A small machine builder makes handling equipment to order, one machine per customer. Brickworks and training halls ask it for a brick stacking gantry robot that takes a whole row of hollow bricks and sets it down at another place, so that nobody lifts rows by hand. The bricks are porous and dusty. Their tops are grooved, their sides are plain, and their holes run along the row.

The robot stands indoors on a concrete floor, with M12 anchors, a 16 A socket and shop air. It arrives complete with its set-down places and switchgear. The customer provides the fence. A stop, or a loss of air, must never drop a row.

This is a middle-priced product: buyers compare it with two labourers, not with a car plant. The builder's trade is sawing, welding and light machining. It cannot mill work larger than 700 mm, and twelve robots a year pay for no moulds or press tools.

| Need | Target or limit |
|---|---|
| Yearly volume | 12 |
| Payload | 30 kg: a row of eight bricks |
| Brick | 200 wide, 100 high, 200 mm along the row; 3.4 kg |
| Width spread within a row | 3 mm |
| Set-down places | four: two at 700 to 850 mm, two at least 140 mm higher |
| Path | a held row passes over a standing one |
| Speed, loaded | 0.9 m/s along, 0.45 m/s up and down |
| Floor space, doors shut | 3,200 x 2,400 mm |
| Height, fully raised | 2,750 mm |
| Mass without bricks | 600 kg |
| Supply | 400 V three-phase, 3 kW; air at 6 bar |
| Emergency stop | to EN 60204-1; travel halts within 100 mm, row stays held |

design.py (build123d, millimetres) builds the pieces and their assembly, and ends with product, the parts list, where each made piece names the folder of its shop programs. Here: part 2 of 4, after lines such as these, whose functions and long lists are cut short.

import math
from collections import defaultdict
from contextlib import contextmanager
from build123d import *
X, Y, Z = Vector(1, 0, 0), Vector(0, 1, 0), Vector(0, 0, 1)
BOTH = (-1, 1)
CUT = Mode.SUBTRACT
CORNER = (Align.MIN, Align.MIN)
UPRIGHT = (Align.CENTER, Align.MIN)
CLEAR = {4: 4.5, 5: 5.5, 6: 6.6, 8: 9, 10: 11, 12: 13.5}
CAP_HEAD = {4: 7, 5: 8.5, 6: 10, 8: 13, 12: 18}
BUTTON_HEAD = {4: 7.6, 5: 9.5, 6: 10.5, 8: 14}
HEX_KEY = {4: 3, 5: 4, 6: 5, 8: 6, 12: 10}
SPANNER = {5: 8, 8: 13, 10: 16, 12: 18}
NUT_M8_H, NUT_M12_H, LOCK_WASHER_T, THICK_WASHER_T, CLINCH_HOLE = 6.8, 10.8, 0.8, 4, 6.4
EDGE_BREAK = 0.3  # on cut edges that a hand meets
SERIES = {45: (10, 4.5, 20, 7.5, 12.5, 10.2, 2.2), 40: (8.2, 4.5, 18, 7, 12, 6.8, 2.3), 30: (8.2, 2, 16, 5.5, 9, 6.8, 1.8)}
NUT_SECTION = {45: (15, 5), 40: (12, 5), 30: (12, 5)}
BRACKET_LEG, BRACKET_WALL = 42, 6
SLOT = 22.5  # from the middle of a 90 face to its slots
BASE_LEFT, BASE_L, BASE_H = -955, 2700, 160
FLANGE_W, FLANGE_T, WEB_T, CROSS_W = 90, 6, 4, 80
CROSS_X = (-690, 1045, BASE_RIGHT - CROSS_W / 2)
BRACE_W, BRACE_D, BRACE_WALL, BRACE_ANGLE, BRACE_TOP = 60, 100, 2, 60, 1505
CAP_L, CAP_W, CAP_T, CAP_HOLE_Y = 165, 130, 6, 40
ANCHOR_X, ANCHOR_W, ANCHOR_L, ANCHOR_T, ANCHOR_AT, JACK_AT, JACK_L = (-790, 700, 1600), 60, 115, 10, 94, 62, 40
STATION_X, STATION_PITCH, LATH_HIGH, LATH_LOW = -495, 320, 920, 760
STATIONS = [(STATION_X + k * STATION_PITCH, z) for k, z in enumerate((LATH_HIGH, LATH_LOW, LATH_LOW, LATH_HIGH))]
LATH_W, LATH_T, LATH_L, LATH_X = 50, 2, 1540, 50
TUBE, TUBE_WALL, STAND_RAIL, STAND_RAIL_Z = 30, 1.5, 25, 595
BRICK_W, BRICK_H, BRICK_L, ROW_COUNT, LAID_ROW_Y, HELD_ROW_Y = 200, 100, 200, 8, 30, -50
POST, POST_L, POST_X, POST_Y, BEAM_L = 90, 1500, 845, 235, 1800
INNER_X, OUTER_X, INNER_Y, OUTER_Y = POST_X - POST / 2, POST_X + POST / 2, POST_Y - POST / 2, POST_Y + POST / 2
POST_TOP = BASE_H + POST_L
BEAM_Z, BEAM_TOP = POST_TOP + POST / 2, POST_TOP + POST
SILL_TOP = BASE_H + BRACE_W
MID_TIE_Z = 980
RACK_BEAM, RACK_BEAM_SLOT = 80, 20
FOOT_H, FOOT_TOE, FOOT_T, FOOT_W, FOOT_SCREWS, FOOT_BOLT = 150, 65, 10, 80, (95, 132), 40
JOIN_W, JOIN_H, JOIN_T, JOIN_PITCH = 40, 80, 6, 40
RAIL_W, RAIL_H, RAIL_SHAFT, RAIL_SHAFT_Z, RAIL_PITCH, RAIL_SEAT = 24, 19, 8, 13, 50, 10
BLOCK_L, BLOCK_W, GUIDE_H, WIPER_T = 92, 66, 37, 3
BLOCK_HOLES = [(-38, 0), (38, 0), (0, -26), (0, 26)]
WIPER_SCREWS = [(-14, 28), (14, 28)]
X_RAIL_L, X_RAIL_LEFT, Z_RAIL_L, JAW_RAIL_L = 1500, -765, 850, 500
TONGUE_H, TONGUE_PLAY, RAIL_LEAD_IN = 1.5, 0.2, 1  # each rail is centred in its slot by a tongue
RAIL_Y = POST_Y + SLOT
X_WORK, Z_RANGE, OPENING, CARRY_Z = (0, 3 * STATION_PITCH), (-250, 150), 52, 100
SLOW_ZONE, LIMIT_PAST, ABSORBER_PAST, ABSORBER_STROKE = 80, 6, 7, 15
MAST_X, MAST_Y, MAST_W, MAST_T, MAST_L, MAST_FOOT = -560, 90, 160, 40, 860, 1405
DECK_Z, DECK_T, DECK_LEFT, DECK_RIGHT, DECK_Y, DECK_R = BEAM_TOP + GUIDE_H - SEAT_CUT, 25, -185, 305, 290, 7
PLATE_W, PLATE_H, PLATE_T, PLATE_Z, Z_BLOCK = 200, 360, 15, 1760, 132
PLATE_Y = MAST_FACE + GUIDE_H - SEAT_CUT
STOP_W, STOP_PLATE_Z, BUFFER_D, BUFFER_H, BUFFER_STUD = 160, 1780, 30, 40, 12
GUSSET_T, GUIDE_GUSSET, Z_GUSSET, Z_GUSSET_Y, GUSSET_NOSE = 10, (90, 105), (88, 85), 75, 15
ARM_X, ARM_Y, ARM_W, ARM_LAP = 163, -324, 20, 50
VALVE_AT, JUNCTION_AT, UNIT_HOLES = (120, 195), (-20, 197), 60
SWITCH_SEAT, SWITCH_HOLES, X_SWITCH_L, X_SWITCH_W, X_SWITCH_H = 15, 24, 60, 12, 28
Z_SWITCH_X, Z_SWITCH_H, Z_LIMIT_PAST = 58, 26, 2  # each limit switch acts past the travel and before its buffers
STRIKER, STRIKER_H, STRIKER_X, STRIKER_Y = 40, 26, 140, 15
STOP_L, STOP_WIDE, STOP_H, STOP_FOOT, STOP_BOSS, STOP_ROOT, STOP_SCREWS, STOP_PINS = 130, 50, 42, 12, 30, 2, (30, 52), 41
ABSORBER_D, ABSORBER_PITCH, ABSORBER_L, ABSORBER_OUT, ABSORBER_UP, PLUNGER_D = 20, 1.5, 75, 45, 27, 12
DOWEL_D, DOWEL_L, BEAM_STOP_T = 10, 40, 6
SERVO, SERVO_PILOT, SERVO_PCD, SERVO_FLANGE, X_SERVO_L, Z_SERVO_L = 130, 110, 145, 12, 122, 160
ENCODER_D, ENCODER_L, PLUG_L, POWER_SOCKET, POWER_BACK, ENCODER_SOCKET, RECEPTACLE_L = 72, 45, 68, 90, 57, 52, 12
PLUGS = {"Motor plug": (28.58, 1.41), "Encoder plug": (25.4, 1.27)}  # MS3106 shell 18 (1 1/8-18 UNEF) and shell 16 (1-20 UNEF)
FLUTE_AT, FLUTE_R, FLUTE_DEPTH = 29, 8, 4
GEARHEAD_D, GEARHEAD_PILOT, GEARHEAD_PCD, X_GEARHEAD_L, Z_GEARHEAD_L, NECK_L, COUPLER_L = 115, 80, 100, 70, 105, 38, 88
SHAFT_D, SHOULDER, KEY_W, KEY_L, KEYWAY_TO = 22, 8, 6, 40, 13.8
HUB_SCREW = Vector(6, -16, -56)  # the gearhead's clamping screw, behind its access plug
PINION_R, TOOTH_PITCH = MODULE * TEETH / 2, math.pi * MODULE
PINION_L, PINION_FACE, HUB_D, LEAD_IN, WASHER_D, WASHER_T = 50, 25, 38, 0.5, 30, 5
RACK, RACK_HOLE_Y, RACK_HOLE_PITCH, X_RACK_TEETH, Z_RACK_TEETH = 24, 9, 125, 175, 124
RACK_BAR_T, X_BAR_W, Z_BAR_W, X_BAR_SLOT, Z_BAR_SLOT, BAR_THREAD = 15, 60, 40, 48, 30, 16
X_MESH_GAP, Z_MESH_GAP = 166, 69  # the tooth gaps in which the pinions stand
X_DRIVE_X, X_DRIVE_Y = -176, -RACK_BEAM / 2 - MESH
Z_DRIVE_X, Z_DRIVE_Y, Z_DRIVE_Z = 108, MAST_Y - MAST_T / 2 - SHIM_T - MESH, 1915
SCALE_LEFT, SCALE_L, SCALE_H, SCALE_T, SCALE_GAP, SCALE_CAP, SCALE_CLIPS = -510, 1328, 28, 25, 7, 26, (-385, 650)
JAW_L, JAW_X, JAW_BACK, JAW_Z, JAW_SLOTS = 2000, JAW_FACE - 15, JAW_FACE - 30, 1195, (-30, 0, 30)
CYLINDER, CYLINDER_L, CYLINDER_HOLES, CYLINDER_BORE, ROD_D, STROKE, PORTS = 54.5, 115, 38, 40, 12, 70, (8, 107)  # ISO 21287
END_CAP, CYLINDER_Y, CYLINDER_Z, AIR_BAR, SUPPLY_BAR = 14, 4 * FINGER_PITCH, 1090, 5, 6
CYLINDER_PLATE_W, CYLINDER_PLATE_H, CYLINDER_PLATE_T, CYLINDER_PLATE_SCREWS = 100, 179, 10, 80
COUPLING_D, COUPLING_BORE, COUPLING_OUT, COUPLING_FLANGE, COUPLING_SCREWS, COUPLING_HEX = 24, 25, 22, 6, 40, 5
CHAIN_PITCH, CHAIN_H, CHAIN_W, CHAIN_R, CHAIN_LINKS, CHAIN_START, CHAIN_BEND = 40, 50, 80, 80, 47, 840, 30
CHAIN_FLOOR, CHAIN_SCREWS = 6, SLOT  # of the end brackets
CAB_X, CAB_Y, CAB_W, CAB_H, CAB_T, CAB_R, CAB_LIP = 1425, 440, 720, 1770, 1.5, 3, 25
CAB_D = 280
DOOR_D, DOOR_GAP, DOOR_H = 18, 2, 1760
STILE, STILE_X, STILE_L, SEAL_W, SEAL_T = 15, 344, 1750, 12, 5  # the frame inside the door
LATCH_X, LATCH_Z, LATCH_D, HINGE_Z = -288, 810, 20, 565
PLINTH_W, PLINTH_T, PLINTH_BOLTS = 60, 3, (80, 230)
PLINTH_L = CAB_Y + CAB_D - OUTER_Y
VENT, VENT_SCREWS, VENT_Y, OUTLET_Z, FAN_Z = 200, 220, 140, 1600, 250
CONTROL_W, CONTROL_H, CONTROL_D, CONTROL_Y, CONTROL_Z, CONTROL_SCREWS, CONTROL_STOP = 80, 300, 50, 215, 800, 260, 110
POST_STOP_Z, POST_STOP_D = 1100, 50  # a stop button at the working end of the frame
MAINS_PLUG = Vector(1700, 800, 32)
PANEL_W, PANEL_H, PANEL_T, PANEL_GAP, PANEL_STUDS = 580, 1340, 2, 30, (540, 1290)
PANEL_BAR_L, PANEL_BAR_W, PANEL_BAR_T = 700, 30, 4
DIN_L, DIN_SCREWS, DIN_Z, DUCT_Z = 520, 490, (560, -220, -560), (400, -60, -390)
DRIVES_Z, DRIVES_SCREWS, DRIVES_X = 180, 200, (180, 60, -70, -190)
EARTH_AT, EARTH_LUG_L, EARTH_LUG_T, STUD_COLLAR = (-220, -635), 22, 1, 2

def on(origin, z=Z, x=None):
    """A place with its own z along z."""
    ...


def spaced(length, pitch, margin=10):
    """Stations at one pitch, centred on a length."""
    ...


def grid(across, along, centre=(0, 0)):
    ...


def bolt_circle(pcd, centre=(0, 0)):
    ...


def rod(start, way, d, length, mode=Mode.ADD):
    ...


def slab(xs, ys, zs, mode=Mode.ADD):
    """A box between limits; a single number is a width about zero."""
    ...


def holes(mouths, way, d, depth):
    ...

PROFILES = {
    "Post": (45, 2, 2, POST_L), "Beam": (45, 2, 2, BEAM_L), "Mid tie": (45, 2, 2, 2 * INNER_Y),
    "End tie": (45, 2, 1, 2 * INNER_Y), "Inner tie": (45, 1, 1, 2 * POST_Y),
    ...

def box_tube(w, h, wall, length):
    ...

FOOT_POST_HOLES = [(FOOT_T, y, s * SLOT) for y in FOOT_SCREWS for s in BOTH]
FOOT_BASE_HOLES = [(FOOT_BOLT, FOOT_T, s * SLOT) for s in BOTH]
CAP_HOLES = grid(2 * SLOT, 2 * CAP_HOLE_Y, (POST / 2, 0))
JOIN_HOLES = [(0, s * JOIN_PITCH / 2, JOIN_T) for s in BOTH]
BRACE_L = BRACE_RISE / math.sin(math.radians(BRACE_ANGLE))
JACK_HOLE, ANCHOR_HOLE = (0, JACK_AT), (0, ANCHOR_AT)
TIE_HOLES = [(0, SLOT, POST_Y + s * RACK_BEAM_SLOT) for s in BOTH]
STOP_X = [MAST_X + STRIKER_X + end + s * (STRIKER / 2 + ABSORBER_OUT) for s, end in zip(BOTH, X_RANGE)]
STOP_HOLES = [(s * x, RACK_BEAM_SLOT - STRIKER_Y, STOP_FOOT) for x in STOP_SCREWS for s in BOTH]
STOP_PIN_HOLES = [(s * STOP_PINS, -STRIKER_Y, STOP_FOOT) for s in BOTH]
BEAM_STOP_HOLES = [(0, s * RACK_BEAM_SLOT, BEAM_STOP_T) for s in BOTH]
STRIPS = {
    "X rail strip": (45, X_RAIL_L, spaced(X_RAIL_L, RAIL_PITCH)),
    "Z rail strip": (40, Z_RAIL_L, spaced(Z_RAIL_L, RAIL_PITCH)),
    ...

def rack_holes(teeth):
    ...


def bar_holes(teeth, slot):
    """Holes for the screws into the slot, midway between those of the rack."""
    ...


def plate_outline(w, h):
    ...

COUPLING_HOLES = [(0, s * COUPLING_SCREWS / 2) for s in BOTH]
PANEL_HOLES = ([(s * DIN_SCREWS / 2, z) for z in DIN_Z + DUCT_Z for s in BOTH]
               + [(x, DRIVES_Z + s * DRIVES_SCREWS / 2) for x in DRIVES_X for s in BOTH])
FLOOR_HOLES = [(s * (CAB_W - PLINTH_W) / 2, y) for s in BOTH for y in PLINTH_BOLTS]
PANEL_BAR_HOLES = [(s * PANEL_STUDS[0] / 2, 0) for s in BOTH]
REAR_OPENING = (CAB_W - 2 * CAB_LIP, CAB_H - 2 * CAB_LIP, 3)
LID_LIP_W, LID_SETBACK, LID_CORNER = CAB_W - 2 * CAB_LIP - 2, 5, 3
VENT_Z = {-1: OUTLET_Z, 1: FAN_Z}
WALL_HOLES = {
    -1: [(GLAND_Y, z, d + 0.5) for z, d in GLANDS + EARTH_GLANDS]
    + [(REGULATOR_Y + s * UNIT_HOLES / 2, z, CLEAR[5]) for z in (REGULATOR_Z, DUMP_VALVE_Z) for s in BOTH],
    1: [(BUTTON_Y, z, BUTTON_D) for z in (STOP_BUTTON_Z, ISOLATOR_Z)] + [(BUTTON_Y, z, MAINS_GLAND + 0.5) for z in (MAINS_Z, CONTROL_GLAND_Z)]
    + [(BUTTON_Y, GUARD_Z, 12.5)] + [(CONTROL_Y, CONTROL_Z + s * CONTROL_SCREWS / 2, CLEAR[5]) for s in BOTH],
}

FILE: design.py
for wall_side in BOTH:
    WALL_HOLES[wall_side] += [(y, z, CLEAR[5]) for y, z in grid(VENT_SCREWS, VENT_SCREWS, (VENT_Y, VENT_Z[wall_side]))]


def folded_ring(w, d):
    """The section of a sheet folded round a rectangle that stands on y = 0."""
    with BuildSketch() as ring:
        with Locations((0, d / 2)):
            RectangleRounded(w, d, CAB_R + CAB_T)
            RectangleRounded(w - 2 * CAB_T, d - 2 * CAB_T, CAB_R, mode=CUT)
    return ring.sketch


def make_cabinet_shell():
    with BuildPart() as shell:
        with BuildSketch():
            add(folded_ring(CAB_W, CAB_D))
            Rectangle(CAB_W - 2 * CAB_LIP, CAB_LIP, mode=CUT)
        extrude(amount=CAB_H)
        for side in BOTH:
            with BuildSketch(Plane.YZ.offset(side * CAB_W / 2)):
                with Locations((VENT_Y, VENT_Z[side])):
                    RectangleRounded(VENT, VENT, 2)
                for y, z, d in WALL_HOLES[side]:
                    with Locations((y, z)):
                        Circle(d / 2)
            extrude(amount=-side * CAB_T, mode=CUT)
        with BuildSketch(Plane.XZ.offset(-CAB_D)):
            with Locations((0, CAB_H / 2)):
                RectangleRounded(*REAR_OPENING)
        extrude(amount=CAB_T, mode=CUT)
        lips = shell.edges().group_by(Axis.Y)[0].filter_by(Axis.Z).sort_by(Axis.X)[1:3]
        (left, *_, right), back = shell.faces().sort_by(Axis.X), shell.faces().sort_by(Axis.Y)[-1]
        openings = [edge for wall in (left, right, back) for edge in wall.inner_wires().sort_by(SortBy.LENGTH)[-1].edges()]
        rims = back.outer_wire().edges().filter_by(Axis.X)  # they run on round the bends
        chamfer(lips + openings + rims, EDGE_BREAK)
    return shell.part


def make_panel_bar():  # across the front opening, for the mounting plate
    with BuildPart() as bar:
        with BuildSketch():
            Rectangle(PANEL_BAR_L, PANEL_BAR_W)
        extrude(amount=PANEL_BAR_T)
        holes(PANEL_BAR_HOLES, Z, CLEAR[8], PANEL_BAR_T)
    return bar.part


def make_cabinet_roof():
    w, back = CAB_W / 2 - CAB_T, CAB_D - CAB_T
    with BuildPart() as roof:
        with BuildSketch(Plane.YZ):
            with Locations((CAB_D / 2, 0)):
                add(folded_ring(CAB_D, CAB_D))
            Rectangle(CAB_LIP, CAB_LIP, align=CORNER, mode=Mode.INTERSECT)
        extrude(amount=LID_LIP_W / 2, both=True)
        with BuildSketch():
            Polygon((-w, LID_SETBACK), (w, LID_SETBACK), (w, back - LID_CORNER), (w - LID_CORNER, back),
                    (LID_CORNER - w, back), (-w, back - LID_CORNER), align=None)
        extrude(amount=CAB_T)
    return roof.part


def make_cabinet_floor():
    with BuildPart() as floor:
        add(make_cabinet_roof())
        holes(FLOOR_HOLES, Z, CLEAR[8], CAB_T)
    return floor.part


def make_cabinet_door():
    with BuildPart() as door:
        for plane, across, along in ((Plane.XZ, CAB_W, DOOR_H), (Plane.YZ, DOOR_H, CAB_W)):
            with BuildSketch(plane):
                add(folded_ring(across, 2 * DOOR_D))
                Rectangle(across, DOOR_D, align=UPRIGHT, mode=Mode.INTERSECT)
            extrude(amount=along / 2 - LID_SETBACK, both=True)
        chamfer(door.edges().group_by(Axis.Z)[-1].filter_by(lambda edge: edge.length > DOOR_D), EDGE_BREAK)
        with BuildSketch() as outline:  # one pass across each open corner breaks the ends of both flanges
            Rectangle(CAB_W, DOOR_H)
            chamfer(outline.vertices(), LID_SETBACK + EDGE_BREAK)
        extrude(amount=DOOR_D, mode=Mode.INTERSECT)
        holes([(LATCH_X, s * LATCH_Z) for s in BOTH], Z, LATCH_D + 0.5, CAB_T)
    return door.part


def make_door_stile():
    return box_tube(STILE, STILE, TUBE_WALL, STILE_L)


def make_door_rail():
    return box_tube(STILE, STILE, TUBE_WALL, 2 * STILE_X - STILE)


def make_mounting_plate():
    with BuildPart() as plate:
        extrude(plate_outline(PANEL_W, PANEL_H), PANEL_T)
        holes([*grid(*PANEL_STUDS), EARTH_AT], Z, CLEAR[8], PANEL_T)
        holes(PANEL_HOLES, Z, CLINCH_HOLE, PANEL_T)
    return plate.part


# Bought parts: fasteners

def make_screw(kind, d, length):
    with BuildPart() as screw:
        rod((0, 0, 0), -Z, d, length)
        if kind == "Hex bolt":
            with BuildSketch():
                RegularPolygon(SPANNER[d] / 2, 6, major_radius=False)
            extrude(amount=0.65 * d)
            return screw.part
        top = {"Cap screw": d, "Button screw": 0.55 * d, "Sunk screw": 0}[kind]
        with BuildSketch(Plane.XZ):
            if kind == "Cap screw":
                Rectangle(CAP_HEAD[d] / 2, top, align=CORNER)
            elif kind == "Button screw":
                Polygon((0, 0), (BUTTON_HEAD[d] / 2, 0), (BUTTON_HEAD[d] / 2, 0.15 * d), (d / 2, top), (0, top), align=None)
            else:
                Polygon((0, -1.12 * d), (1.12 * d, 0), (0, 0), align=None)
        revolve(axis=Axis.Z)
        with BuildSketch(Plane.XY.offset(top)):
            RegularPolygon((HEX_KEY[d] - (kind != "Cap screw")) / 2, 6, major_radius=False)
        extrude(amount=-0.4 * d, mode=CUT)
    return screw.part


def make_nut(d, height, insert=0):
    with BuildPart() as nut:
        with BuildSketch():
            RegularPolygon(SPANNER[d] / 2, 6, major_radius=False)
            Circle(d / 2, mode=CUT)
        extrude(amount=height)
        if insert:
            with Locations((0, 0, height)):
                add(make_washer(d, 0.93 * SPANNER[d], insert))
    return nut.part


def make_washer(bore, d, t):
    with BuildPart() as washer:
        rod((0, 0, 0), Z, d, t)
        Hole(bore / 2)
    return washer.part


def make_clinch_nut():
    with BuildPart() as nut:
        rod((0, 0, 0), Z, 8.7, 2)
        rod((0, 0, 0), -Z, CLINCH_HOLE, 0.9)
        Hole(5 / 2)
    return nut.part


def make_slot_nut(series, d):
    """Its leaf spring bears on the slot's floor and keeps it where it is put"""
    (mouth, lip, _, _, depth, *_), (w, t) = SERIES[series], NUT_SECTION[series]
    with BuildPart() as nut:
        slab(20, w, (-lip - t, -lip))
        slab(20, mouth - 0.4, (-lip, -1))
        with BuildSketch(Plane.XZ):
            Polygon((5, -lip - t), (9.5, -depth), (10, -depth), (5.5, -lip - t), align=None)
        extrude(amount=2.5, both=True)
        holes([(0, 0, 0)], -Z, d, lip + t)
    return nut.part


def make_corner_bracket():
    with BuildPart() as bracket:
        with BuildSketch(Plane.XZ):
            Polygon((0, 0), (BRACKET_LEG, 0), (BRACKET_LEG, BRACKET_WALL), (BRACKET_WALL, BRACKET_LEG), (0, BRACKET_LEG), align=None)
        extrude(amount=BRACKET_LEG / 2, both=True)
        slab((BRACKET_WALL, BRACKET_LEG), BRACKET_LEG - 8, (BRACKET_WALL, BRACKET_LEG), CUT)
        holes([(SLOT, 0, 0)], Z, CLEAR[8], BRACKET_WALL)
        holes([(0, 0, SLOT)], X, CLEAR[8], BRACKET_WALL)
    return bracket.part


# Bought parts: guides and drives

def rail_section(body_gap=0, shaft_gap=0):
    with BuildSketch(Plane.YZ) as section:
        Rectangle(RAIL_W + 2 * body_gap, RAIL_H + body_gap, align=UPRIGHT)
        with Locations(*[(s * RAIL_W / 2, RAIL_SHAFT_Z) for s in BOTH]):
            Circle(RAIL_SHAFT / 2 + shaft_gap)
    return section.sketch


def make_rail(name):
    series, length, stations = STRIPS[name + " strip"]
    with BuildPart() as blank:
        slab((0, length), RAIL_W + RAIL_SHAFT + 0.2, (-RAIL_H, RAIL_H + 0.1))
        chamfer(blank.edges().filter_by(Axis.X, reverse=True), RAIL_LEAD_IN + 0.1)
    with BuildPart() as rail:
        extrude(rail_section(), length, dir=X)
        slab((0, length), SERIES[series][0] - TONGUE_PLAY, (-TONGUE_H, 0))
        add(blank.part, mode=Mode.INTERSECT)
        with Locations(*[(x, 0, RAIL_H) for x in stations]):
            CounterBoreHole(CLEAR[5] / 2, 4.75, RAIL_H - RAIL_SEAT, RAIL_H + TONGUE_H)
    return rail.part


def make_guide_block():
    with BuildPart() as block:
        slab(BLOCK_L, BLOCK_W, (3, GUIDE_H))
        chamfer(block.edges().filter_by(Axis.X), 1)
        extrude(rail_section(1, 0.04), BLOCK_L, both=True, mode=CUT)
        holes([(x, y, GUIDE_H) for x, y in BLOCK_HOLES], -Z, 6, 14)
        for s in BOTH:
            holes([(s * BLOCK_L / 2, y, z) for y, z in WIPER_SCREWS], X * -s, 4, 8)
    return block.part


def make_wiper():
    with BuildPart() as wiper:
        slab(WIPER_T, BLOCK_W - 2, (4, GUIDE_H - 1))
        extrude(rail_section(0.3, 0.3), WIPER_T, both=True, mode=CUT)
        holes([(-WIPER_T / 2, y, z) for y, z in WIPER_SCREWS], X, CLEAR[4], WIPER_T)
    return wiper.part


def receptacles(length):
    """Where the power plug and the encoder plug sit on a servo."""
    return zip(PLUGS, ((POWER_SOCKET, 0, POWER_BACK - length), (ENCODER_SOCKET, 0, -length - ENCODER_L / 2)))


def make_servo(length):
    """Flange face on z = 0, shaft toward +z, sockets toward +x."""
    with BuildPart() as servo:
        with BuildSketch() as flange:
            Rectangle(SERVO, SERVO)
            chamfer(flange.vertices(), 7)
        extrude(amount=-SERVO_FLANGE)
        for start, end, size in ((SERVO_FLANGE, length - 14, SERVO - 4), (length - 14, length, SERVO)):
            with BuildSketch(Plane.XY.offset(-start)):
                Rectangle(size, size)
                with GridLocations(SERVO, SERVO, 2, 2):
                    RectangleRounded(50, 50, 11, mode=CUT)
                if size < SERVO:
                    with PolarLocations(size / 2 + FLUTE_R - FLUTE_DEPTH, 4), GridLocations(0, 2 * FLUTE_AT, 1, 2):
                        Circle(FLUTE_R, mode=CUT)
            extrude(amount=start - end)
        with BuildSketch(Plane.XY.offset(-length)):
            Circle(ENCODER_D / 2)
            with PolarLocations(ENCODER_D / 2, 20):
                Rectangle(3, 4, mode=CUT)
        extrude(amount=-ENCODER_L)
        slab((0, POWER_SOCKET), 36, (POWER_BACK - length - 18, POWER_BACK - length + 18))
        slab((0, ENCODER_SOCKET), 34, (-length - ENCODER_L + 3, -length - 3))
        rod((0, 0, 0), Z, SERVO_PILOT - 0.04, 5)
        holes(bolt_circle(SERVO_PCD), -Z, CLEAR[8], SERVO_FLANGE)
        holes([(0, 0, 5)], -Z, SHAFT_D + 0.08, length)
        holes([(0, 0, -24.9)], -Z, 61, 60.2)
        for plug, at in receptacles(length):
            rod(at, X, PLUGS[plug][0], RECEPTACLE_L)
    return servo.part


def make_rotor(length):
    with BuildPart() as rotor:
        rod((0, 0, 50), -Z, SHAFT_D, length + 40)
        rod((0, 0, -25), -Z, 60, 60)
    return rotor.part


def make_plug(name):
    """Coupling nut, back shell, and the cable clamp with its two screws."""
    thread = PLUGS[name][0]
    with BuildPart() as plug:
        rod((0, 0, 2), Z, thread - 5, PLUG_L - 2)
        for z, d, h in ((2, thread + 5.5, 16), (22, thread, 12), (38, thread, 10)):
            rod((0, 0, z), Z, d, h)
        slab(34, 14, (PLUG_L - 14, PLUG_L - 4))
        for s in BOTH:
            rod((s * 14, -10, PLUG_L - 9), Y, 5, 20)
        holes([(0, 0, 0)], Z, thread, RECEPTACLE_L)
    return plug.part


def make_gearhead(length):
    """Output face on z = 0, shaft toward +z."""
    with BuildPart() as housing:
        rod((0, 0, 0), -Z, GEARHEAD_D, length)
        with BuildSketch(Plane.XY.offset(-12)):
            Circle(GEARHEAD_D / 2)
            Circle(GEARHEAD_D / 2 - 0.8, mode=CUT)
        extrude(amount=-1.5, mode=CUT)
        rod((0, 0, 0), Z, GEARHEAD_PILOT - 0.04, 5)
        holes([(0, 0, 5)], -Z, 35.08, 30)
        holes([(0, 0, -24.9)], -Z, 90, length)
        holes(bolt_circle(GEARHEAD_PCD), -Z, 8, 18)
    return housing.part


def make_gearhead_adapter():
    with BuildPart() as adapter:
        rod((0, 0, 0), -Z, GEARHEAD_D + 3, NECK_L)
        with BuildSketch(Plane.XY.offset(-NECK_L)) as flange:
            Rectangle(SERVO, SERVO)
            chamfer(flange.vertices(), 7)
        extrude(amount=NECK_L - COUPLER_L)
        holes([(0, 0, 0)], -Z, 45.08, COUPLER_L)
        holes([(0, 0, -COUPLER_L)], Z, SERVO_PILOT, 7)
        holes([(x, y, -COUPLER_L) for x, y in bolt_circle(SERVO_PCD)], Z, 8, 18)
        holes([(0, 0, -COUPLER_L)], Z, 56, COUPLER_L - 20)
        holes([(SERVO / 2, HUB_SCREW.Y, HUB_SCREW.Z)], -X, 14, SERVO / 2)
    return adapter.part


def make_access_plug():
    with BuildPart() as plug:
        rod((0, 0, -5), Z, 14, 6)
        with BuildSketch(Plane.XY.offset(1)):
            RegularPolygon(3, 6)
        extrude(amount=-3, mode=CUT)
    return plug.part


def make_planet_carrier(length):
    end = SHOULDER + PINION_L - 1
    with BuildPart() as carrier:
        rod((0, 0, -25), -Z, 86, length - 25.1)
        rod((0, 0, -25), Z, 35, 25 + SHOULDER)
        rod((0, 0, 0), Z, SHAFT_D - 0.02, end)
        chamfer(carrier.edges().group_by(Axis.Z)[-1], LEAD_IN)
        holes([(0, 0, end)], -Z, 8, 19)
        holes([(0, 0, -length)], Z, 21, 25.1)
        with BuildSketch(Plane.YZ.offset(SHAFT_D / 2 - 3.5)):
            with Locations((0, SHOULDER + PINION_L / 2)):
                SlotOverall(KEY_L + 0.2, KEY_W - 0.03, rotation=90)  # P9 seat
        extrude(amount=KEY_W, mode=CUT)
    return carrier.part


def make_sun_shaft():
    with BuildPart() as sun:
        rod((0, 0, 0), Z, 20, 25)
        rod((0, 0, 0), -Z, 45, COUPLER_L - 10)
        holes([(0, 0, -COUPLER_L)], Z, SHAFT_D, 52)
        slab(1.5, (-25, 0), (-COUPLER_L, -NECK_L), CUT)
        holes([HUB_SCREW], X, 9.5, 20)
        holes([HUB_SCREW], -X, CLEAR[5], HUB_SCREW.X)
        holes([HUB_SCREW], -X, 5, 30)
    return sun.part


def make_key():
    with BuildPart() as key:
        with BuildSketch():
            SlotOverall(KEY_L, KEY_W)
        extrude(amount=KEY_W)
    return key.part


def make_buffer():
    with BuildPart() as buffer:
        rod((0, 0, 0), Z, BUFFER_D, BUFFER_H)
        chamfer(buffer.edges().group_by(Axis.Z)[-1], 3)
        rod((0, 0, 0), -Z, 6, BUFFER_STUD)
    return buffer.part


def make_shock_absorber():
    """Its nose, on z = 0, is the fixed stop; the plunger sinks flush into it"""
    with BuildPart() as absorber:
        rod((0, 0, 0), -Z, ABSORBER_D, ABSORBER_L)
        holes([(0, 0, 0)], -Z, PLUNGER_D + 0.1, 3 * ABSORBER_STROKE)
    return absorber.part


def make_plunger():
    with BuildPart() as plunger:
        rod((0, 0, ABSORBER_STROKE), -Z, PLUNGER_D, 3 * ABSORBER_STROKE)
    return plunger.part


def make_absorber_nut():
    with BuildPart() as nut:
        with BuildSketch():
            RegularPolygon(12, 6, major_radius=False)
            Circle(ABSORBER_D / 2, mode=CUT)
        extrude(amount=6)
    return nut.part


def make_dowel(d, length):
    with BuildPart() as pin:
        rod((0, 0, 0), Z, d, length)
        chamfer(pin.edges().filter_by(GeomType.CIRCLE), LEAD_IN)
    return pin.part


CHAIN_END_HOLES = [(CHAIN_PITCH / 2, s * CHAIN_SCREWS) for s in BOTH]


def make_chain_link(end=False):
    """Eyes at the origin, pins one pitch along x; it folds toward +z. An end link has a floor to screw down."""
    h, w, relief = CHAIN_H / 2, CHAIN_W / 2, CHAIN_H / 2 * math.tan(math.radians(CHAIN_BEND / 2)) + 0.1
    with BuildPart() as link:
        for y, boss, hollow in ((w, 0, CHAIN_PITCH), (w - 3.5, CHAIN_PITCH, 0)):
            with BuildSketch(Plane.XZ.offset(-y)):
                Polygon((0.1, -h), (CHAIN_PITCH - 0.1, -h), (CHAIN_PITCH - 0.1, 0), (CHAIN_PITCH - relief, h), (relief, h), (0.1, 0), align=None)
                with Locations((boss, 0)):
                    Circle(18)
                with Locations((hollow, 0)):
                    Circle(18.2, mode=CUT)
            extrude(amount=3.5)
        rod((0, w - 3.5, 0), Y, 36.4, 0.1, CUT)
        rod((CHAIN_PITCH, w - 3.5, 0), Y, 10, 3.5)
        holes([(0, w, 0)], -Y, 10.1, 3.5)
        mirror(about=Plane.XZ)
        if end:
            slab((-8, CHAIN_PITCH - 8), CHAIN_W - 14.4, (-h, CHAIN_FLOOR - h))
            slab((8, CHAIN_PITCH - 8), CHAIN_W - 14, (-h, CHAIN_FLOOR - h))
            holes(raised(CHAIN_END_HOLES, -h), Z, CLEAR[8], CHAIN_FLOOR)
        else:
            for s in BOTH:
                slab((10, CHAIN_PITCH - 10), CHAIN_W - 14, (s * h, s * (h - 4)))
    return link.part


# Bought parts: sensors and pneumatics

def make_scale_body():
    with BuildPart() as body:
        slab((0, SCALE_L), SCALE_H, (SCALE_GAP, SCALE_GAP + SCALE_T))
        chamfer(body.edges().filter_by(Axis.X), 2)
        slab((0, SCALE_L), 3, (SCALE_GAP + SCALE_T - 8, SCALE_GAP + SCALE_T), CUT)
    return body.part


def make_scale_cap():
    with BuildPart() as cap:
        slab((0, SCALE_CAP), SCALE_H + 3, (SCALE_GAP, SCALE_GAP + SCALE_T + 1))
        chamfer(cap.edges().filter_by(Axis.X), 2)
        holes([(SCALE_CAP / 2, 0, SCALE_GAP + SCALE_T + 1)], -Z, 6, 3)
    return cap.part


def make_scale_plug():
    with BuildPart() as plug:
        slab((0, 30), SCALE_H, (SCALE_GAP, SCALE_GAP + SCALE_T))
        rod((18, 0, SCALE_GAP + SCALE_T / 2), -Y, 18, 36)
    return plug.part


def make_scale_clip():
    with BuildPart() as clip:
        slab(22, 2 * SLOT + 12, (0, 6))
        slab(22, SCALE_H + 6, (0, SCALE_GAP + 12))
        slab(22, SCALE_H, (SCALE_GAP, SCALE_GAP + 12), CUT)
        holes([(0, s * SLOT) for s in BOTH], Z, CLEAR[5], 6)
    return clip.part


def make_scale_slider():
    """The coupling rod starts at x = 0."""
    face = SCALE_GAP + SCALE_T
    with BuildPart() as slider:
        slab((38, 126), SCALE_H, (face + 0.2, face + 22))
        slab((58, 106), 8, (face + 19, face + 22), CUT)
        slab((50, 114), 2.8, (face - 6, face + 1))
        rod((0, 0, -ARM_Y - OUTER_Y), X, 11, 38)
        holes([(0, 0, -ARM_Y - OUTER_Y)], X, 5, 13)
    return slider.part


def make_block_unit(length, width, height, screws):
    """A sensor, valve or distributor with two sunk fixing holes"""
    with BuildPart() as unit:
        slab(length, width, (0, height))
        chamfer(unit.edges().filter_by(Axis.Z), 2)
        with Locations(*[(s * screws / 2, 0, height) for s in BOTH]):
            CounterBoreHole(CLEAR[5] / 2, 5, height - SWITCH_SEAT, height)
    return unit.part


def make_mast_switch():  # screwed on from behind
    with BuildPart() as switch:
        slab(40, 26, (0, Z_SWITCH_H))
        chamfer(switch.edges().filter_by(Axis.Z), 2)
        holes([(s * SWITCH_HOLES / 2, 0) for s in BOTH], Z, 5, 15)
    return switch.part


def make_cable_clip():
    with BuildPart() as clip:
        slab(12, (-22.5, 6), (0, 11))
        slab(12, (-21, -5), (4, 8), CUT)
        Hole(CLEAR[5] / 2)
    return clip.part


def make_cylinder():
    with BuildPart() as barrel:
        with BuildSketch():
            RectangleRounded(CYLINDER, CYLINDER, 6)
        extrude(amount=CYLINDER_L)
        holes([(0, 0, END_CAP)], Z, CYLINDER_BORE, CYLINDER_L - 2 * END_CAP)
        holes([(0, 0, CYLINDER_L)], -Z, ROD_D + 0.1, END_CAP)
        holes(grid(CYLINDER_HOLES, CYLINDER_HOLES), Z, 6, 16)
        holes([(0, CYLINDER / 2, z) for z in PORTS], -Y, 9.7, 7)
        for z, way in zip(PORTS, (Z, -Z)):
            holes([(0, CYLINDER / 2, z)], -Y, 4, 14)
            holes([(0, 15, z)], way, 3, 7)
    return barrel.part


ROD_END = 2 * (JAW_BACK - CYLINDER_PLATE_T) - COUPLING_HEX


def make_piston_rod():
    back = END_CAP + STROKE - OPENING
    with BuildPart() as piston:
        rod((0, 0, back), Z, CYLINDER_BORE - 0.1, CYLINDER_L - 2 * END_CAP - STROKE)
        rod((0, 0, back), Z, ROD_D, ROD_END - back)
        holes([(0, 0, ROD_END)], -Z, 8, 16)
    return piston.part


def make_coupling_case():
    """Its flange lies on z = 0; the stud's head floats 1 sideways and tilts 5 degrees in it"""
    with BuildPart() as case:
        with BuildSketch():
            SlotCenterToCenter(COUPLING_SCREWS - 14, COUPLING_D + 4, rotation=90)
        extrude(amount=COUPLING_FLANGE)
        rod((0, 0, COUPLING_OUT), -Z, COUPLING_D, COUPLING_OUT + CYLINDER_PLATE_T - 1)
        holes([(0, 0, 0)], -Z, 12, CYLINDER_PLATE_T)
        holes([(0, 0, 0)], Z, 20, 8)
        holes(COUPLING_HOLES, Z, CLEAR[5], COUPLING_FLANGE)
    return case.part


def make_coupling_stud():
    with BuildPart() as stud:
        rod((0, 0, 0), Z, 18, 7.9)
        rod((0, 0, 0), -Z, 10, CYLINDER_PLATE_T)
        with BuildSketch(Plane.XY.offset(-CYLINDER_PLATE_T)):
            RegularPolygon(SPANNER[8] / 2, 6, major_radius=False)
        extrude(amount=-COUPLING_HEX)
        rod((0, 0, -CYLINDER_PLATE_T - COUPLING_HEX), -Z, 8, 12)
    return stud.part


MANIFOLD_H, PRESSURE_PORT = 34, (0, 35)


def make_air_manifold():  # its two buttons let the locked air out of the hoses; the holding valves have their own
    with BuildPart() as manifold:
        add(make_block_unit(40, 110, MANIFOLD_H, SWITCH_HOLES))
        for s in BOTH:
            rod((s * 9, -35, MANIFOLD_H), Z, 12, 6)
        holes([(*PRESSURE_PORT, MANIFOLD_H)], -Z, 9.7, 7)
    return manifold.part


def make_pressure_switch():  # G1/8
    return wall_fitting([(16, 6), (24, 24)], 9.7, 6)


def make_dump_valve():
    with BuildPart() as valve:
        slab(UNIT_HOLES + 16, 44, (0, 56))
        slab(30, (22, 62), (12, 44))  # solenoid
        rod((0, -22, 28), -Y, 22, 40)  # silencer
        holes([(s * UNIT_HOLES / 2, 0) for s in BOTH], Z, 5, 12)
    return valve.part


def make_cylinder_switch():
    with BuildPart() as switch:
        slab(24, 6, (0, 5))
    return switch.part


PILOT_UP, PILOT_OUT = 16, 11


def make_flow_control():  # G1/8, with an outlet for the pilot tube
    with BuildPart() as fitting:
        rod((0, 0, 0), -Z, 9.7, 6)
        with BuildSketch():
            RegularPolygon(7, 6, major_radius=False)
        extrude(amount=8)
        rod((0, 0, 8), Z, 13, 16)
        rod((0, 0, PILOT_UP), -Y, 8, PILOT_OUT)
        holes([(0, 0, -6)], Z, 4, 30)
    return fitting.part


def make_holding_valve():
    """On a closing port: it locks the air in until the pilot tube, from either side, or the button on +x opens it"""
    with BuildPart() as valve:
        add(make_flow_control())
        rod((0, 0, PILOT_UP), Y, 8, PILOT_OUT)
        rod((0, 0, PILOT_UP), X, 8, 14)
        holes([(0, 0, -6)], Z, 4, 30)
    return valve.part


def make_filter_regulator():
    with BuildPart() as unit:
        slab(UNIT_HOLES + 16, 44, (0, 56))
        rod((0, 22, 32), Y, 34, 45)
        rod((0, -22, 32), -Y, 40, 90)
        rod((0, 0, 56), Z, 40, 16)
        rod((0, 0, 40), -X, 12, UNIT_HOLES)  # DN 7.2 plug nipple for the shop's air
        holes([(s * UNIT_HOLES / 2, 0) for s in BOTH], Z, 5, 12)
    return unit.part


# Bought parts: cabinet fittings and switchgear

def make_hinge_half(side, rear=False):
    """The lower half (-1) carries the pin and is welded to the shell, the upper half (1) to the door. The rear pair stops at 180 degrees."""
    inward = -1 if rear else 1
    with BuildPart() as half:
        rod((0, 0, 0), Z * side, 12, 40)
        slab((-7, -2), (2 * inward, 32 * inward) if side < 0 else (-15 * inward, -2 * inward), (0, side * 40))
        if side > 0:
            holes([(0, 0, 0)], Z, 7, 27)
        else:
            rod((0, 0, 0), Z, 6.9, 25)
            if rear:
                slab((-2, 7), (-4, -14), (-40, -1))  # the open door's edge rests on this lug
    return half.part


def wall_fitting(rows, neck, neck_length, bore=0):
    """A round fitting with a threaded neck for the cabinet's sheet: rows of diameter and length outside."""
    with BuildPart() as fitting:
        rod((0, 0, 0), -Z, neck, neck_length)
        z = 0
        for d, length in rows:
            rod((0, 0, z), Z, d, length)
            z += length
        if bore:
            Hole(bore / 2)
    return fitting.part


def make_lock_nut(d):
    with BuildPart() as nut:
        with BuildSketch():
            RegularPolygon(d / 2 + 3, 6, major_radius=False)
            Circle(d / 2, mode=CUT)
        extrude(amount=-5)
    return nut.part


CAM_DEPTH = DOOR_D + DOOR_GAP + CAB_T


def make_latch_housing():
    return wall_fitting([(28, 4)], LATCH_D, CAM_DEPTH - 0.1, 10.06)

def make_latch_wing():
    with BuildPart() as wing:
        rod((0, 0, -CAM_DEPTH), Z, 10, CAM_DEPTH + 5)
        slab(7, 7, (-CAM_DEPTH - 2.5, -CAM_DEPTH))
        rod((0, 0, 4), Z, 22, 10)
        with BuildSketch(Plane.XY.offset(10)):
            SlotOverall(50, 12)
        extrude(amount=16)
        holes([(0, 0, -CAM_DEPTH - 3)], Z, 5, 13)
    return wing.part


def make_latch_cam():
    with BuildPart() as cam:
        with BuildSketch(Plane.YZ.offset(10)):
            with Locations((0, -CAM_DEPTH)):
                Polygon((-3, 0), (-10, -2.4), (-10, -3), (10, -3), (10, -2.4), (3, 0), align=None)  # its ramps draw the door onto the seal
        extrude(amount=-70)
        slab(20, 20, (-CAM_DEPTH - 3, -CAM_DEPTH))
        slab(7, 7, (-CAM_DEPTH - 3, 0), CUT)
    return cam.part


def make_cable_gland(d):  # EN 62444 metric thread
    return wall_fitting([(d + 7, 6), (d + 3, 16)], d, 9, d / 2 + 1)


def make_earth_weld_stud():
    with BuildPart() as stud:
        rod((0, 0, 0), Z, 14, STUD_COLLAR)
        rod((0, 0, STUD_COLLAR), Z, 8, 12)
    return stud.part


def make_earth_lug():
    with BuildPart() as lug:
        rod((0, 0, 0), Z, 14, EARTH_LUG_T)
        slab((-EARTH_LUG_L, 0), 6, (0, EARTH_LUG_T))
        rod((-EARTH_LUG_L, 0, 3.5), X, 6, 10)
        Hole(8.4 / 2)
    return lug.part


def make_stop_button():
    return wall_fitting([(30, 8), (20, 10), (40, 12)], 22, 10)


CONTROL_HOLES = [(0, s * CONTROL_SCREWS / 2) for s in BOTH]


def make_control_box():
    """Under its stop button: key switch (auto, jog) and reset; start and halt; X left and right; Z up and down; clamp open and shut"""
    with BuildPart() as box:
        slab(CONTROL_W, CONTROL_H, (0, CONTROL_D))
        chamfer(box.edges().filter_by(Axis.Z), 4)
        with BuildSketch(Plane.XY.offset(CONTROL_D)):
            with Locations((0, -30)), GridLocations(36, 42, 2, 5):
                Circle(14)
        extrude(amount=5)
        rod((0, -CONTROL_H / 2, CONTROL_D / 2), -Y, 23, 22)
        holes([(0, CONTROL_STOP, CONTROL_D)], -Z, 22, 11)
        holes(CONTROL_HOLES, Z, 5, 12)
    return box.part


def make_stop_box():
    with BuildPart() as box:
        add(make_block_unit(90, 68, POST_STOP_D, UNIT_HOLES))
        holes([(0, 0, POST_STOP_D)], -Z, 22, 11)
    return box.part


def make_guard_socket():
    return wall_fitting([(17, 4), (14, 12)], 12, 14)


def make_isolator_handle():
    with BuildPart() as handle:
        add(wall_fitting([(64, 8), (44, 8)], 22, 10))
        slab(12, 54, (16, 34))
    return handle.part


def make_contact_block(w, h, depth):
    with BuildPart() as block:
        slab(w, h, (-depth, 0))
        holes([(0, 0, 0)], -Z, 22, 11)
    return block.part


def make_vent(fan=False):
    with BuildPart() as vent:
        slab(VENT + 40, VENT + 40, (0, 45))
        slab(VENT, VENT, (0, 38), CUT)
        with BuildSketch():
            with GridLocations(0, 18, 1, 10):
                Rectangle(VENT - 20, 8)
        extrude(amount=45, mode=CUT)
        if fan:
            rod((0, 0, 45), Z, 160, 40)
            rod((0, 0, 45), Z, 150, 40, CUT)
            rod((0, 0, 45), Z, 60, 38)
        holes(grid(VENT_SCREWS, VENT_SCREWS), Z, 5, 12)
    return vent.part


def make_mains_plug():  # IEC 60309, 16 A, 3P + N + PE
    with BuildPart() as plug:
        with BuildSketch(Plane.XZ):
            Polygon((0, 0), (12, 0), (MAINS_PLUG.Z, 40), (MAINS_PLUG.Z, 100), (28, 100), (28, 137), (25, 137), (25, 102), (0, 102), align=None)
        revolve(axis=Axis.Z)
        with BuildSketch(Plane.XY.offset(102)):
            with PolarLocations(13.25, 5):
                Circle(2.5)
        extrude(amount=33)
    return plug.part


def make_door_seal():  # drawn free; the latches squeeze it to 3.5
    with BuildPart() as seal:
        with BuildSketch():
            Rectangle(2 * STILE_X + SEAL_W, STILE_L - STILE + SEAL_W)
            Rectangle(2 * STILE_X - SEAL_W, STILE_L - STILE - SEAL_W, mode=CUT)
        extrude(amount=SEAL_T)
    return seal.part


FRAME_W, FRAME_H, FRAME_RIM, FRAME_AT = 260, 365, 26, (25, 620)


def make_certificate_frame():
    with BuildPart() as frame:
        slab(FRAME_W, FRAME_H, (0, 16))
        slab(FRAME_W - 2 * FRAME_RIM, FRAME_H - 2 * FRAME_RIM, (5, 16), CUT)
        chamfer(frame.edges().group_by(Axis.Z)[-1], 2)
        with BuildSketch(Plane.XY.offset(16)):  # a hollow between an outer and an inner bead
            Rectangle(FRAME_W - 10, FRAME_H - 10)
            Rectangle(FRAME_W - 2 * FRAME_RIM + 12, FRAME_H - 2 * FRAME_RIM + 12, mode=CUT)
        extrude(amount=-3, mode=CUT)
    return frame.part


def make_certificate():
    with BuildPart() as sheet:
        slab(FRAME_W - 2 * FRAME_RIM, FRAME_H - 2 * FRAME_RIM, (5, 8))
    return sheet.part


def make_din_rail():  # EN 60715 TH35 x 7.5
    with BuildPart() as rail:
        slab(DIN_L, 27, (0, 7.5))
        slab(DIN_L, 35, (6.5, 7.5))
        slab(DIN_L, 25, (1, 7.5), CUT)
        holes([(s * DIN_SCREWS / 2, 0) for s in BOTH], Z, CLEAR[5], 1)
    return rail.part


def make_wire_duct():
    with BuildPart() as duct:
        slab(DIN_L, 60, (0, 40))
        slab(DIN_L, 56, (2, 40), CUT)
        with BuildSketch(Plane.XY.offset(10)):
            with GridLocations(25, 0, 20, 1):
                Rectangle(10, 60)
        extrude(amount=30, mode=CUT)
        holes([(s * DIN_SCREWS / 2, 0) for s in BOTH], Z, CLEAR[5], 2)
    return duct.part


def make_rail_device(w, h, depth):
    """A case that clips over the 35 mm rail, with a row of terminals above and below"""
    with BuildPart() as device:
        slab(w, h, (4, depth - 18))
        slab(w, h / 2, (4, depth))
        slab(w, 34, (0, 7.5), CUT)
        slab(w, 35.1, (6.45, 7.5), CUT)
        holes([(x - w / 2, s * 0.38 * h, depth - 18) for x in spaced(w, 12, 5) for s in BOTH], -Z, 5, 5)
    return device.part


def make_panel_device(w, depth):
    """A finned case on a back plate with two fixing holes"""
    with BuildPart() as device:
        slab(w, DRIVES_SCREWS + 16, (0, 4))
        slab(w, DRIVES_SCREWS - 24, (0, depth))
        for z in range(10, depth // 2, 10):
            slab((w / 2 - 12, w / 2), DRIVES_SCREWS, (z, z + 6), CUT)
        holes([(0, s * DRIVES_SCREWS / 2) for s in BOTH], Z, CLEAR[5], 4)
    return device.part


def make_brick(hollow=True):
    with BuildPart() as brick:
        with BuildSketch(Plane.XZ):
            Rectangle(BRICK_W, BRICK_H, align=UPRIGHT)
            if hollow:
                with Locations((0, BRICK_H / 2)), GridLocations(63, 45, 3, 2):
                    RectangleRounded(53, 33, 4, mode=CUT)
                with Locations((0, BRICK_H)), GridLocations(15, 0, 12, 1):
                    Rectangle(3, 3, mode=CUT)
        extrude(amount=BRICK_L / 2 - 1, both=True)
    return brick.part


# Assembly: each copy is placed once, in the order in which it is fitted

PLACES, BODIES, JOINS, ORDER, HOSTS = defaultdict(list), defaultdict(list, frame=[]), [], [], []
benches, owners = [ORDER], ["frame"]
WORLD = Location()


def axes(origin, x, y):
    return on(origin, x.cross(y), x)


def point(place, p):
    return (place * Location(Vector(p))).position


def heading(place, way):
    return point(place, way) - place.position


def listed(vector):
    return [round(v, 4) + 0.0 for v in vector]


def copy(name, place, body=None):
    PLACES[name].append(place)
    label = f"{name}-{len(PLACES[name])}"
    BODIES[body or owners[-1]].append(label)
    return label


def step(labels, *moves):
    """Fits copies along straight moves, given from their place outward."""
    benches[-1].append({"put": labels, "path": [listed(m) for m in moves]} if moves else {"put": labels})
    return labels


def put(name, places, *moves):
    if isinstance(places, list):
        return step([copy(name, p) for p in places], *moves)
    return step([copy(name, places)], *moves)[0]


def join(how, label, *others):
    JOINS.extend([label, other, how] for other in others)
    return label


@contextmanager
def body(name):
    owners.append(name)
    yield
    owners.pop()


@contextmanager
def group(name, *moves):
    """A sub-assembly that is built aside and then fitted."""
    benches.append([])
    yield benches[-1]
    ORDER.append({"group": name, "steps": benches.pop()})
    step(["@" + name], *moves)


def put_profile(name, place, *moves):
    """A profile; its slot nuts and strips are slid in from the end beforehand."""
    with group(f"{name.lower()} {len(PLACES[name]) + 1}", *moves) as steps:
        label = put(name, place)
    HOSTS.append((PROFILES[name], place, steps))
    return label


def slide_in(name, mouth, out, place=None):
    """A nut or strip in the slot under a point on a profile's face."""
    for (cell, nx, ny, length), host, steps in HOSTS:
        p = point(host.inverse(), mouth - out)
        if abs(p.X) < nx * cell / 2 and abs(p.Y) < ny * cell / 2 and 0 < p.Z < length:
            along = heading(host, Z)
            if len(steps) == 1:
                steps.append({"put": [], "path": [listed(along * (length + 20))]})
            steps[1]["put"].append(copy(name.format(cell), place or on(mouth, out, along)))
            return
    raise ValueError(f"no slot for {name} at {mouth}")


def screws(name, place, seats, out, slot=None, way_in=()):
    """Screws on seats of a placed piece; slot is the grip down to a profile, in which they take slot nuts."""
    out, seats = heading(place, out), [point(place, p) for p in seats]
    size, length = name.split(" M")[1].split("x")
    for seat in seats if slot else ():
        slide_in("Slot nut {} M" + size, seat - out * slot, out)
    return put(name, [Plane(seat, z_dir=out).location for seat in seats], out * (int(length) + 2), *way_in)


def raised(points, z):
    return [(p[0], p[1], z) for p in points]


def corner(at, first, second, name="Corner bracket", room=10):
    """A corner bracket between two faces with these normals."""
    place = on(at, first, second)
    put(name, place, (first + second) * room, first * 40)
    screws("Button screw M8x16", place, [(SLOT, 0, BRACKET_WALL)], Z, BRACKET_WALL, [(first + second) * 35])
    screws("Button screw M8x16", place, [(BRACKET_WALL, 0, SLOT)], X, BRACKET_WALL, [(first + second) * 35])


def guide_rail(name, place):
    series, length, stations = STRIPS[name + " strip"]
    out = heading(place, Z)
    slide_in(name + " strip", point(place, (length / 2, 0, 0)), out, place * Pos(0, 0, -SERIES[series][1]))
    put(name, place, out * 30)
    screws("Cap screw M5x20", place, [(x, 0, RAIL_SEAT) for x in stations], Z)


def guide_block(place, *moves):
    with group(f"guide block {len(PLACES['Guide block']) + 1}", *moves):
        put("Guide block", place)
        for s in BOTH:
            put("Block wiper", place * Pos(s * (BLOCK_L + WIPER_T) / 2, 0, 0), heading(place, X * s) * 10)
            screws("Button screw M4x8", place, [(s * (BLOCK_L / 2 + WIPER_T), y, z) for y, z in WIPER_SCREWS], X * s)


def fit_rack(axis, place, teeth, slot, shim=0):
    if shim:
        put(f"{axis} rack shim", [place * on((x, 0, 0), -Y) for x, *_ in bar_holes(teeth, slot)], heading(place, Y) * 30)
    put(f"{axis} rack bar", place, heading(place, Y) * 30)
    screws("Cap screw M6x25", place, bar_holes(teeth, slot), Y, RACK_BAR_T + shim)
    put(f"{axis} rack", place, heading(place, Y) * 30)
    screws("Sunk screw M6x35", place, raised(rack_holes(teeth), RACK), Z)


def fit_drive(axis, place, grip, length, servo_length, sockets):
    """Gearhead and servo; place is the gearhead's output face, with its x toward the rack."""
    back, pinion, rotor = heading(place, -Z), f"{axis.lower()} pinion", f"{axis.lower()} rotor"
    coupler = on(point(place, (0, 0, -length)), -back, -Y if axis == "X" else Y)
    with group(f"{axis.lower()} gearhead", back * 120):
        *_, carrier, sun = step([copy(f"{axis} gearhead", place), copy("Gearhead adapter " + axis, coupler),
                                 copy(f"{axis} planet carrier", place, pinion), copy(f"{axis} sun shaft", coupler, rotor)])
        with body(pinion):
            join("press", put("Key", place * on((SHAFT_D / 2 - 3.5, 0, SHOULDER + PINION_L / 2), X, Z), heading(place, X) * 20), carrier)
    screws("Hex bolt M8x30", place, raised(bolt_circle(GEARHEAD_PCD), grip), Z)
    motor = on(point(coupler, (0, 0, -COUPLER_L)), -back, sockets)
    case, shaft = step([copy(f"{axis} servo", motor), copy(f"{axis} rotor", motor, rotor)], back * 70)
    with body(rotor):
        screws("Cap screw M5x16", coupler, [HUB_SCREW], X, way_in=[heading(coupler, X) * 70])
    join("clamp", sun, shaft)
    put("Access plug", coupler * on((SERVO / 2, HUB_SCREW.Y, HUB_SCREW.Z), X), heading(coupler, X) * 20)
    screws("Cap screw M8x25", motor, raised(bolt_circle(SERVO_PCD), -SERVO_FLANGE), -Z)
    for plug, at in receptacles(servo_length):
        put(plug, motor * on(at, X, Z), sockets * 30)


def fit_pinion(axis, place, *way_in):
    out, end = heading(place, Z), SHOULDER + PINION_L
    with body(f"{axis.lower()} pinion"):
        put("Pinion", place * Pos(0, 0, SHOULDER), out * 55, *way_in)
        put("Pinion washer", place * Pos(0, 0, end), out * 30, *way_in)
        put("Lock washer", place * Pos(0, 0, end + WASHER_T), out * 25, *way_in)
        screws("Cap screw M8x20", place, [(0, 0, end + WASHER_T + LOCK_WASHER_T)], Z, way_in=way_in)


def weld_base():
    """MAG fillet welds throughout."""
    low, high = FLANGE_T / 2, BASE_H - FLANGE_T / 2
    front = put("Girder flange", on((BASE_LEFT, -POST_Y, low), X))
    sills = [join("weld", put("Cross flange", on((x, -INNER_Y, low), Y), Z * 50), front) for x in CROSS_X]
    rear = join("weld", put("Girder flange", on((BASE_LEFT, POST_Y, low), X), Z * 50), *sills)
    bottom = {-1: front, 1: rear}
    webs = {s: join("weld", put("Girder web", axes((BASE_LEFT, s * POST_Y + WEB_T / 2, FLANGE_T), X, Z), Z * 50), bottom[s]) for s in BOTH}
    ribs = [join("weld", put("Cross web", axes((x - WEB_T / 2, WEB_T / 2 - POST_Y, FLANGE_T), Y, Z), Z * 160), sill, *webs.values())
            for x, sill in zip(CROSS_X, sills)]
    anchors = [(s, on((x, s * (POST_Y - WEB_T / 2), FLANGE_T), Z, X * -s)) for s in BOTH for x in ANCHOR_X]
    for s, place in anchors:
        join("weld", put("Anchor lug", place, Z * 160), bottom[s], webs[s])
    top = {s: join("weld", put("Girder top flange", on((BASE_LEFT, s * POST_Y, high), X), Z * 50), webs[s]) for s in BOTH}
    caps = [join("weld", put("Cross flange", on((x, -INNER_Y, high), Y), Z * 50), rib, *top.values()) for x, rib in zip(CROSS_X, ribs)]
    sides = [join("weld", put("Plinth side", axes((CAB_X + s * CAB_W / 2, OUTER_Y + (s > 0) * PLINTH_L, BASE_H / 2), Z, X * -s), Y * 50), rear, top[1])
             for s in BOTH]
    for s, y in ((1, CAB_Y), (-1, CAB_Y + CAB_D)):
        join("weld", put("Plinth cross", axes((CAB_X + s * (CAB_W / 2 - PLINTH_W), y, BASE_H / 2), Z, Y * s), Z * 170), *sides)
    sill = join("weld", put("Sill", on((OUTER_X, 0, BASE_H + BRACE_W / 2), X, Z), Z * 50), *caps[1:])
    strut = join("weld", put("Strut", on((OUTER_X + BRACE_W / 2, 0, SILL_TOP)), Z * 50), sill)
    run, rise = math.cos(math.radians(BRACE_ANGLE)), math.sin(math.radians(BRACE_ANGLE))
    join("weld", put("Brace", on((OUTER_X + BRACE_W + BRACE_L * run, 0, SILL_TOP), (-run, 0, rise), (rise, 0, run)), Y * -120), sill, strut)
    join("weld", put("Strut cap", Pos(INNER_X, 0, POST_TOP), Z * 50), strut)
    earth_stud(EARTHS["base"], webs[1])
    legs = {}
    for side in BOTH:
        legs[side] = [join("weld", put("Tall upright" if z == LATH_HIGH else "Short upright", Pos(x + s * LATH_X, side * (OUTER_Y + TUBE / 2), 0), Y * side * 50),
                           bottom[side], top[side]) for x, z in STATIONS for s in BOTH]
        join("weld", put("Stand rail", on((STATION_X - LATH_X - TUBE / 2, side * (OUTER_Y - STAND_RAIL / 2), STAND_RAIL_Z), X), Y * -side * 50), *legs[side])
    for k, (x, z, s) in enumerate((x, z, s) for x, z in STATIONS for s in BOTH):
        join("weld", put("Lath", axes((x + s * (LATH_X + LATH_W / 2), 0, z), X * -s, -Z), Z * 60), legs[-1][k], legs[1][k])
    put("Nut M12", [place * Pos(*JACK_HOLE, ANCHOR_T) for _, place in anchors], Z * 160)
    put("Jack screw", [place * Pos(*JACK_HOLE, JACK_L - FLANGE_T) for _, place in anchors], Z * 170)


def erect_frame():
    corners = [(i, j) for i in BOTH for j in BOTH]
    for i, j in corners:
        put_profile("Post", Pos(i * POST_X, j * POST_Y, BASE_H), Y * j * 120)
        for s in BOTH:
            foot = axes((i * POST_X + s * POST / 2, j * POST_Y, BASE_H), X * s, Z)
            put("Foot bracket", foot, Y * j * 120)
            screws("Hex bolt M10x30", foot, FOOT_BASE_HOLES, Y)
            for x, _, z in FOOT_BASE_HOLES:
                put("Nyloc nut M10", on(point(foot, (x, -FLANGE_T, z)), -Z), Z * -20, heading(foot, Z) * 3 * z)
            screws("Button screw M8x20", foot, FOOT_POST_HOLES, X, FOOT_T)
    put("Lock washer", EARTHS["post"] * Pos(0, 0, -LOCK_WASHER_T), Y * 30)  # its teeth cut through the anodising
    put("Earth lug", EARTHS["post"], Y * 30)
    screws("Button screw M8x12", EARTHS["post"], [(0, 0, EARTH_LUG_T)], Z, EARTH_LUG_T + LOCK_WASHER_T)
    put_profile("Mid tie", on((POST_X, -INNER_Y, MID_TIE_Z), Y), X * -120)
    for j in BOTH:
        corner((POST_X - SLOT, j * INNER_Y, MID_TIE_Z - POST / 2), -Z, Y * -j, "Black corner bracket")
        for s in BOTH:
            corner((POST_X + s * SLOT, j * INNER_Y, MID_TIE_Z + POST / 2), Z, Y * -j, "Black corner bracket")
    for i in BOTH:
        put_profile("End tie", on((i * POST_X, -INNER_Y, POST_TOP - SLOT), Y), X * -i * 120)
        for j in BOTH:
            corner((i * (POST_X - SLOT), j * INNER_Y, POST_TOP - 2 * SLOT), -Z, Y * -j, "Black corner bracket")
    screws("Button screw M8x16", PLACES["Strut cap"][0], raised(CAP_HOLES, CAP_T), Z, CAP_T)
    for j in BOTH:
        put_profile("Beam", on((-BEAM_L / 2, j * POST_Y, BEAM_Z), X), Z * 100)
    for i, j in corners:
        corner((i * INNER_X, j * RAIL_Y, POST_TOP), -Z, X * -i)
        for s in BOTH:
            plate = on((i * POST_X + s * SLOT, j * OUTER_Y, BEAM_Z - SLOT - JOIN_PITCH / 2), Y * j)
            put("Joining plate", plate, Y * j * 30)
            screws("Sunk screw M6x16", plate, JOIN_HOLES, Z, JOIN_T)
    for i in BOTH:
        put_profile("Inner tie", on((i * (INNER_X - SLOT), -POST_Y, POST_TOP - SLOT), Y), X * -i * 100)
        for j in BOTH:
            corner((i * (INNER_X - 2 * SLOT), j * (POST_Y - SLOT), POST_TOP), -Z, X * -i)
    put_profile("Rack beam", on((-INNER_X, 0, POST_TOP + RACK_BEAM / 2), X, Z), Z * 100)
    for i, tie in zip(BOTH, PLACES["Inner tie"]):
        put("Thick washer", [tie * on(p, Y) for p in TIE_HOLES], Z * -20)
        screws("Cap screw M8x60", tie * Pos(0, THICK_WASHER_T, 0), TIE_HOLES, Y, 2 * SLOT + THICK_WASHER_T)
        corner((i * (INNER_X - 2 * SLOT), -RACK_BEAM_SLOT, POST_TOP), -Z, X * -i)
    stop = Pos(-INNER_X - SLOT, 0, POST_TOP)
    put("Beam stop", stop, Z * 100)
    screws("Button screw M8x16", stop, BEAM_STOP_HOLES, Z, BEAM_STOP_T)
    box = on((-POST_X - SLOT, -INNER_Y, POST_STOP_Z), Y, Z)
    put("Stop box", box, Y * 60)
    screws("Cap screw M5x25", box, UNIT_SCREWS, Z, SWITCH_SEAT, [Y * 40])
    put("Stop button", box * Pos(0, 0, POST_STOP_D), Y * 20)


SIDES = {-1: "left", 1: "right"}


def absorber_place(s):
    return on((STOP_X[s > 0] - s * ABSORBER_OUT, STRIKER_Y, POST_TOP + RACK_BEAM + ABSORBER_UP), X * -s)


def fit_x_track():
    for j in BOTH:
        guide_rail("X rail", Pos(X_RAIL_LEFT, j * RAIL_Y, BEAM_TOP))
    fit_rack("X", axes((MAST_X + X_DRIVE_X + X_MESH_GAP * TOOTH_PITCH, -RACK_BEAM / 2, POST_TOP + RACK_BEAM_SLOT + X_BAR_SLOT), -X, -Y), X_RACK_TEETH, X_BAR_SLOT)
    for (s, side), x in zip(SIDES.items(), STOP_X):
        stop, nose = Pos(x, STRIKER_Y, POST_TOP + RACK_BEAM), absorber_place(s)
        bracket = put("Buffer bracket", stop, Z * 50)
        screws("Sunk screw M8x20", stop, STOP_HOLES, Z, STOP_FOOT)
        for pin in put("Dowel", [stop * on(p, -Z) for p in STOP_PIN_HOLES], Z * 50):  # into holes reamed 10 H7 through both pieces
            join("press", pin, bracket)
        step([copy("Shock absorber", nose), copy("Absorber plunger", nose, f"{side} plunger")], X * -s * 100)
        put("Absorber nut", stop * on((s * STOP_BOSS / 2, 0, ABSORBER_UP), X * s), X * s * 60)
    for x in X_SWITCHES:
        switch = on((x, INNER_Y, BEAM_Z), -Y, Z)
        put("Proximity switch", switch, Y * -30)
        screws("Cap screw M5x25", switch, [(s * SLOT, 0, SWITCH_SEAT) for s in BOTH], Z, SWITCH_SEAT, [Y * -30])
    seats = [(x, POST_Y - SLOT, BEAM_TOP) for x in range(-450, 751, 300)]
    put("Cable clip", [Pos(p) for p in seats], Z * 20)
    screws("Cap screw M5x20", Pos(0, 0, 11), seats, Z, 11)
    scale = on((SCALE_LEFT, -OUTER_Y, BEAM_Z), -Y)
    clips = [on((x, -OUTER_Y, BEAM_Z), -Y) for x in SCALE_CLIPS]
    step([copy("Transducer body", scale), *[copy("Transducer cap", scale * Pos(x, 0, 0)) for x in (-SCALE_CAP, SCALE_L)],
          copy("Transducer plug", scale * Pos(SCALE_L + SCALE_CAP, 0, 0)), *[copy("Transducer clip", p) for p in clips],
          copy("Transducer slider", on((MAST_X + ARM_X + GUSSET_T, -OUTER_Y, BEAM_Z), -Y), "carriage")], Y * -50)
    for clip in clips:
        screws("Cap screw M5x16", clip, [(0, s * SLOT, 6) for s in BOTH], Z, 6)


# Limit and slow-down switches on the rear beam, which sense the stop plate at a gap of 2
X_SWITCHES = sorted(MAST_X + end + s * (STOP_W / 2 + past) for s, end in zip(BOTH, X_WORK) for past in (LIMIT_PAST, -SLOW_ZONE))
SWITCH_SCREWS = [(s * SWITCH_HOLES / 2, 0, SWITCH_SEAT) for s in BOTH]
UNIT_SCREWS = [(s * UNIT_HOLES / 2, 0, SWITCH_SEAT) for s in BOTH]
X_DRIVE = on((MAST_X + X_DRIVE_X, X_DRIVE_Y, DECK_Z), -Z, Y)
Z_DRIVE = on((MAST_X + Z_DRIVE_X, Z_DRIVE_Y, Z_DRIVE_Z), -X, Y)
GUIDE_PLATE, STOP_PLATE = on((MAST_X, -PLATE_Y, PLATE_Z), -Y), on((MAST_X, PLATE_Y + PLATE_T, STOP_PLATE_Z), -Y)
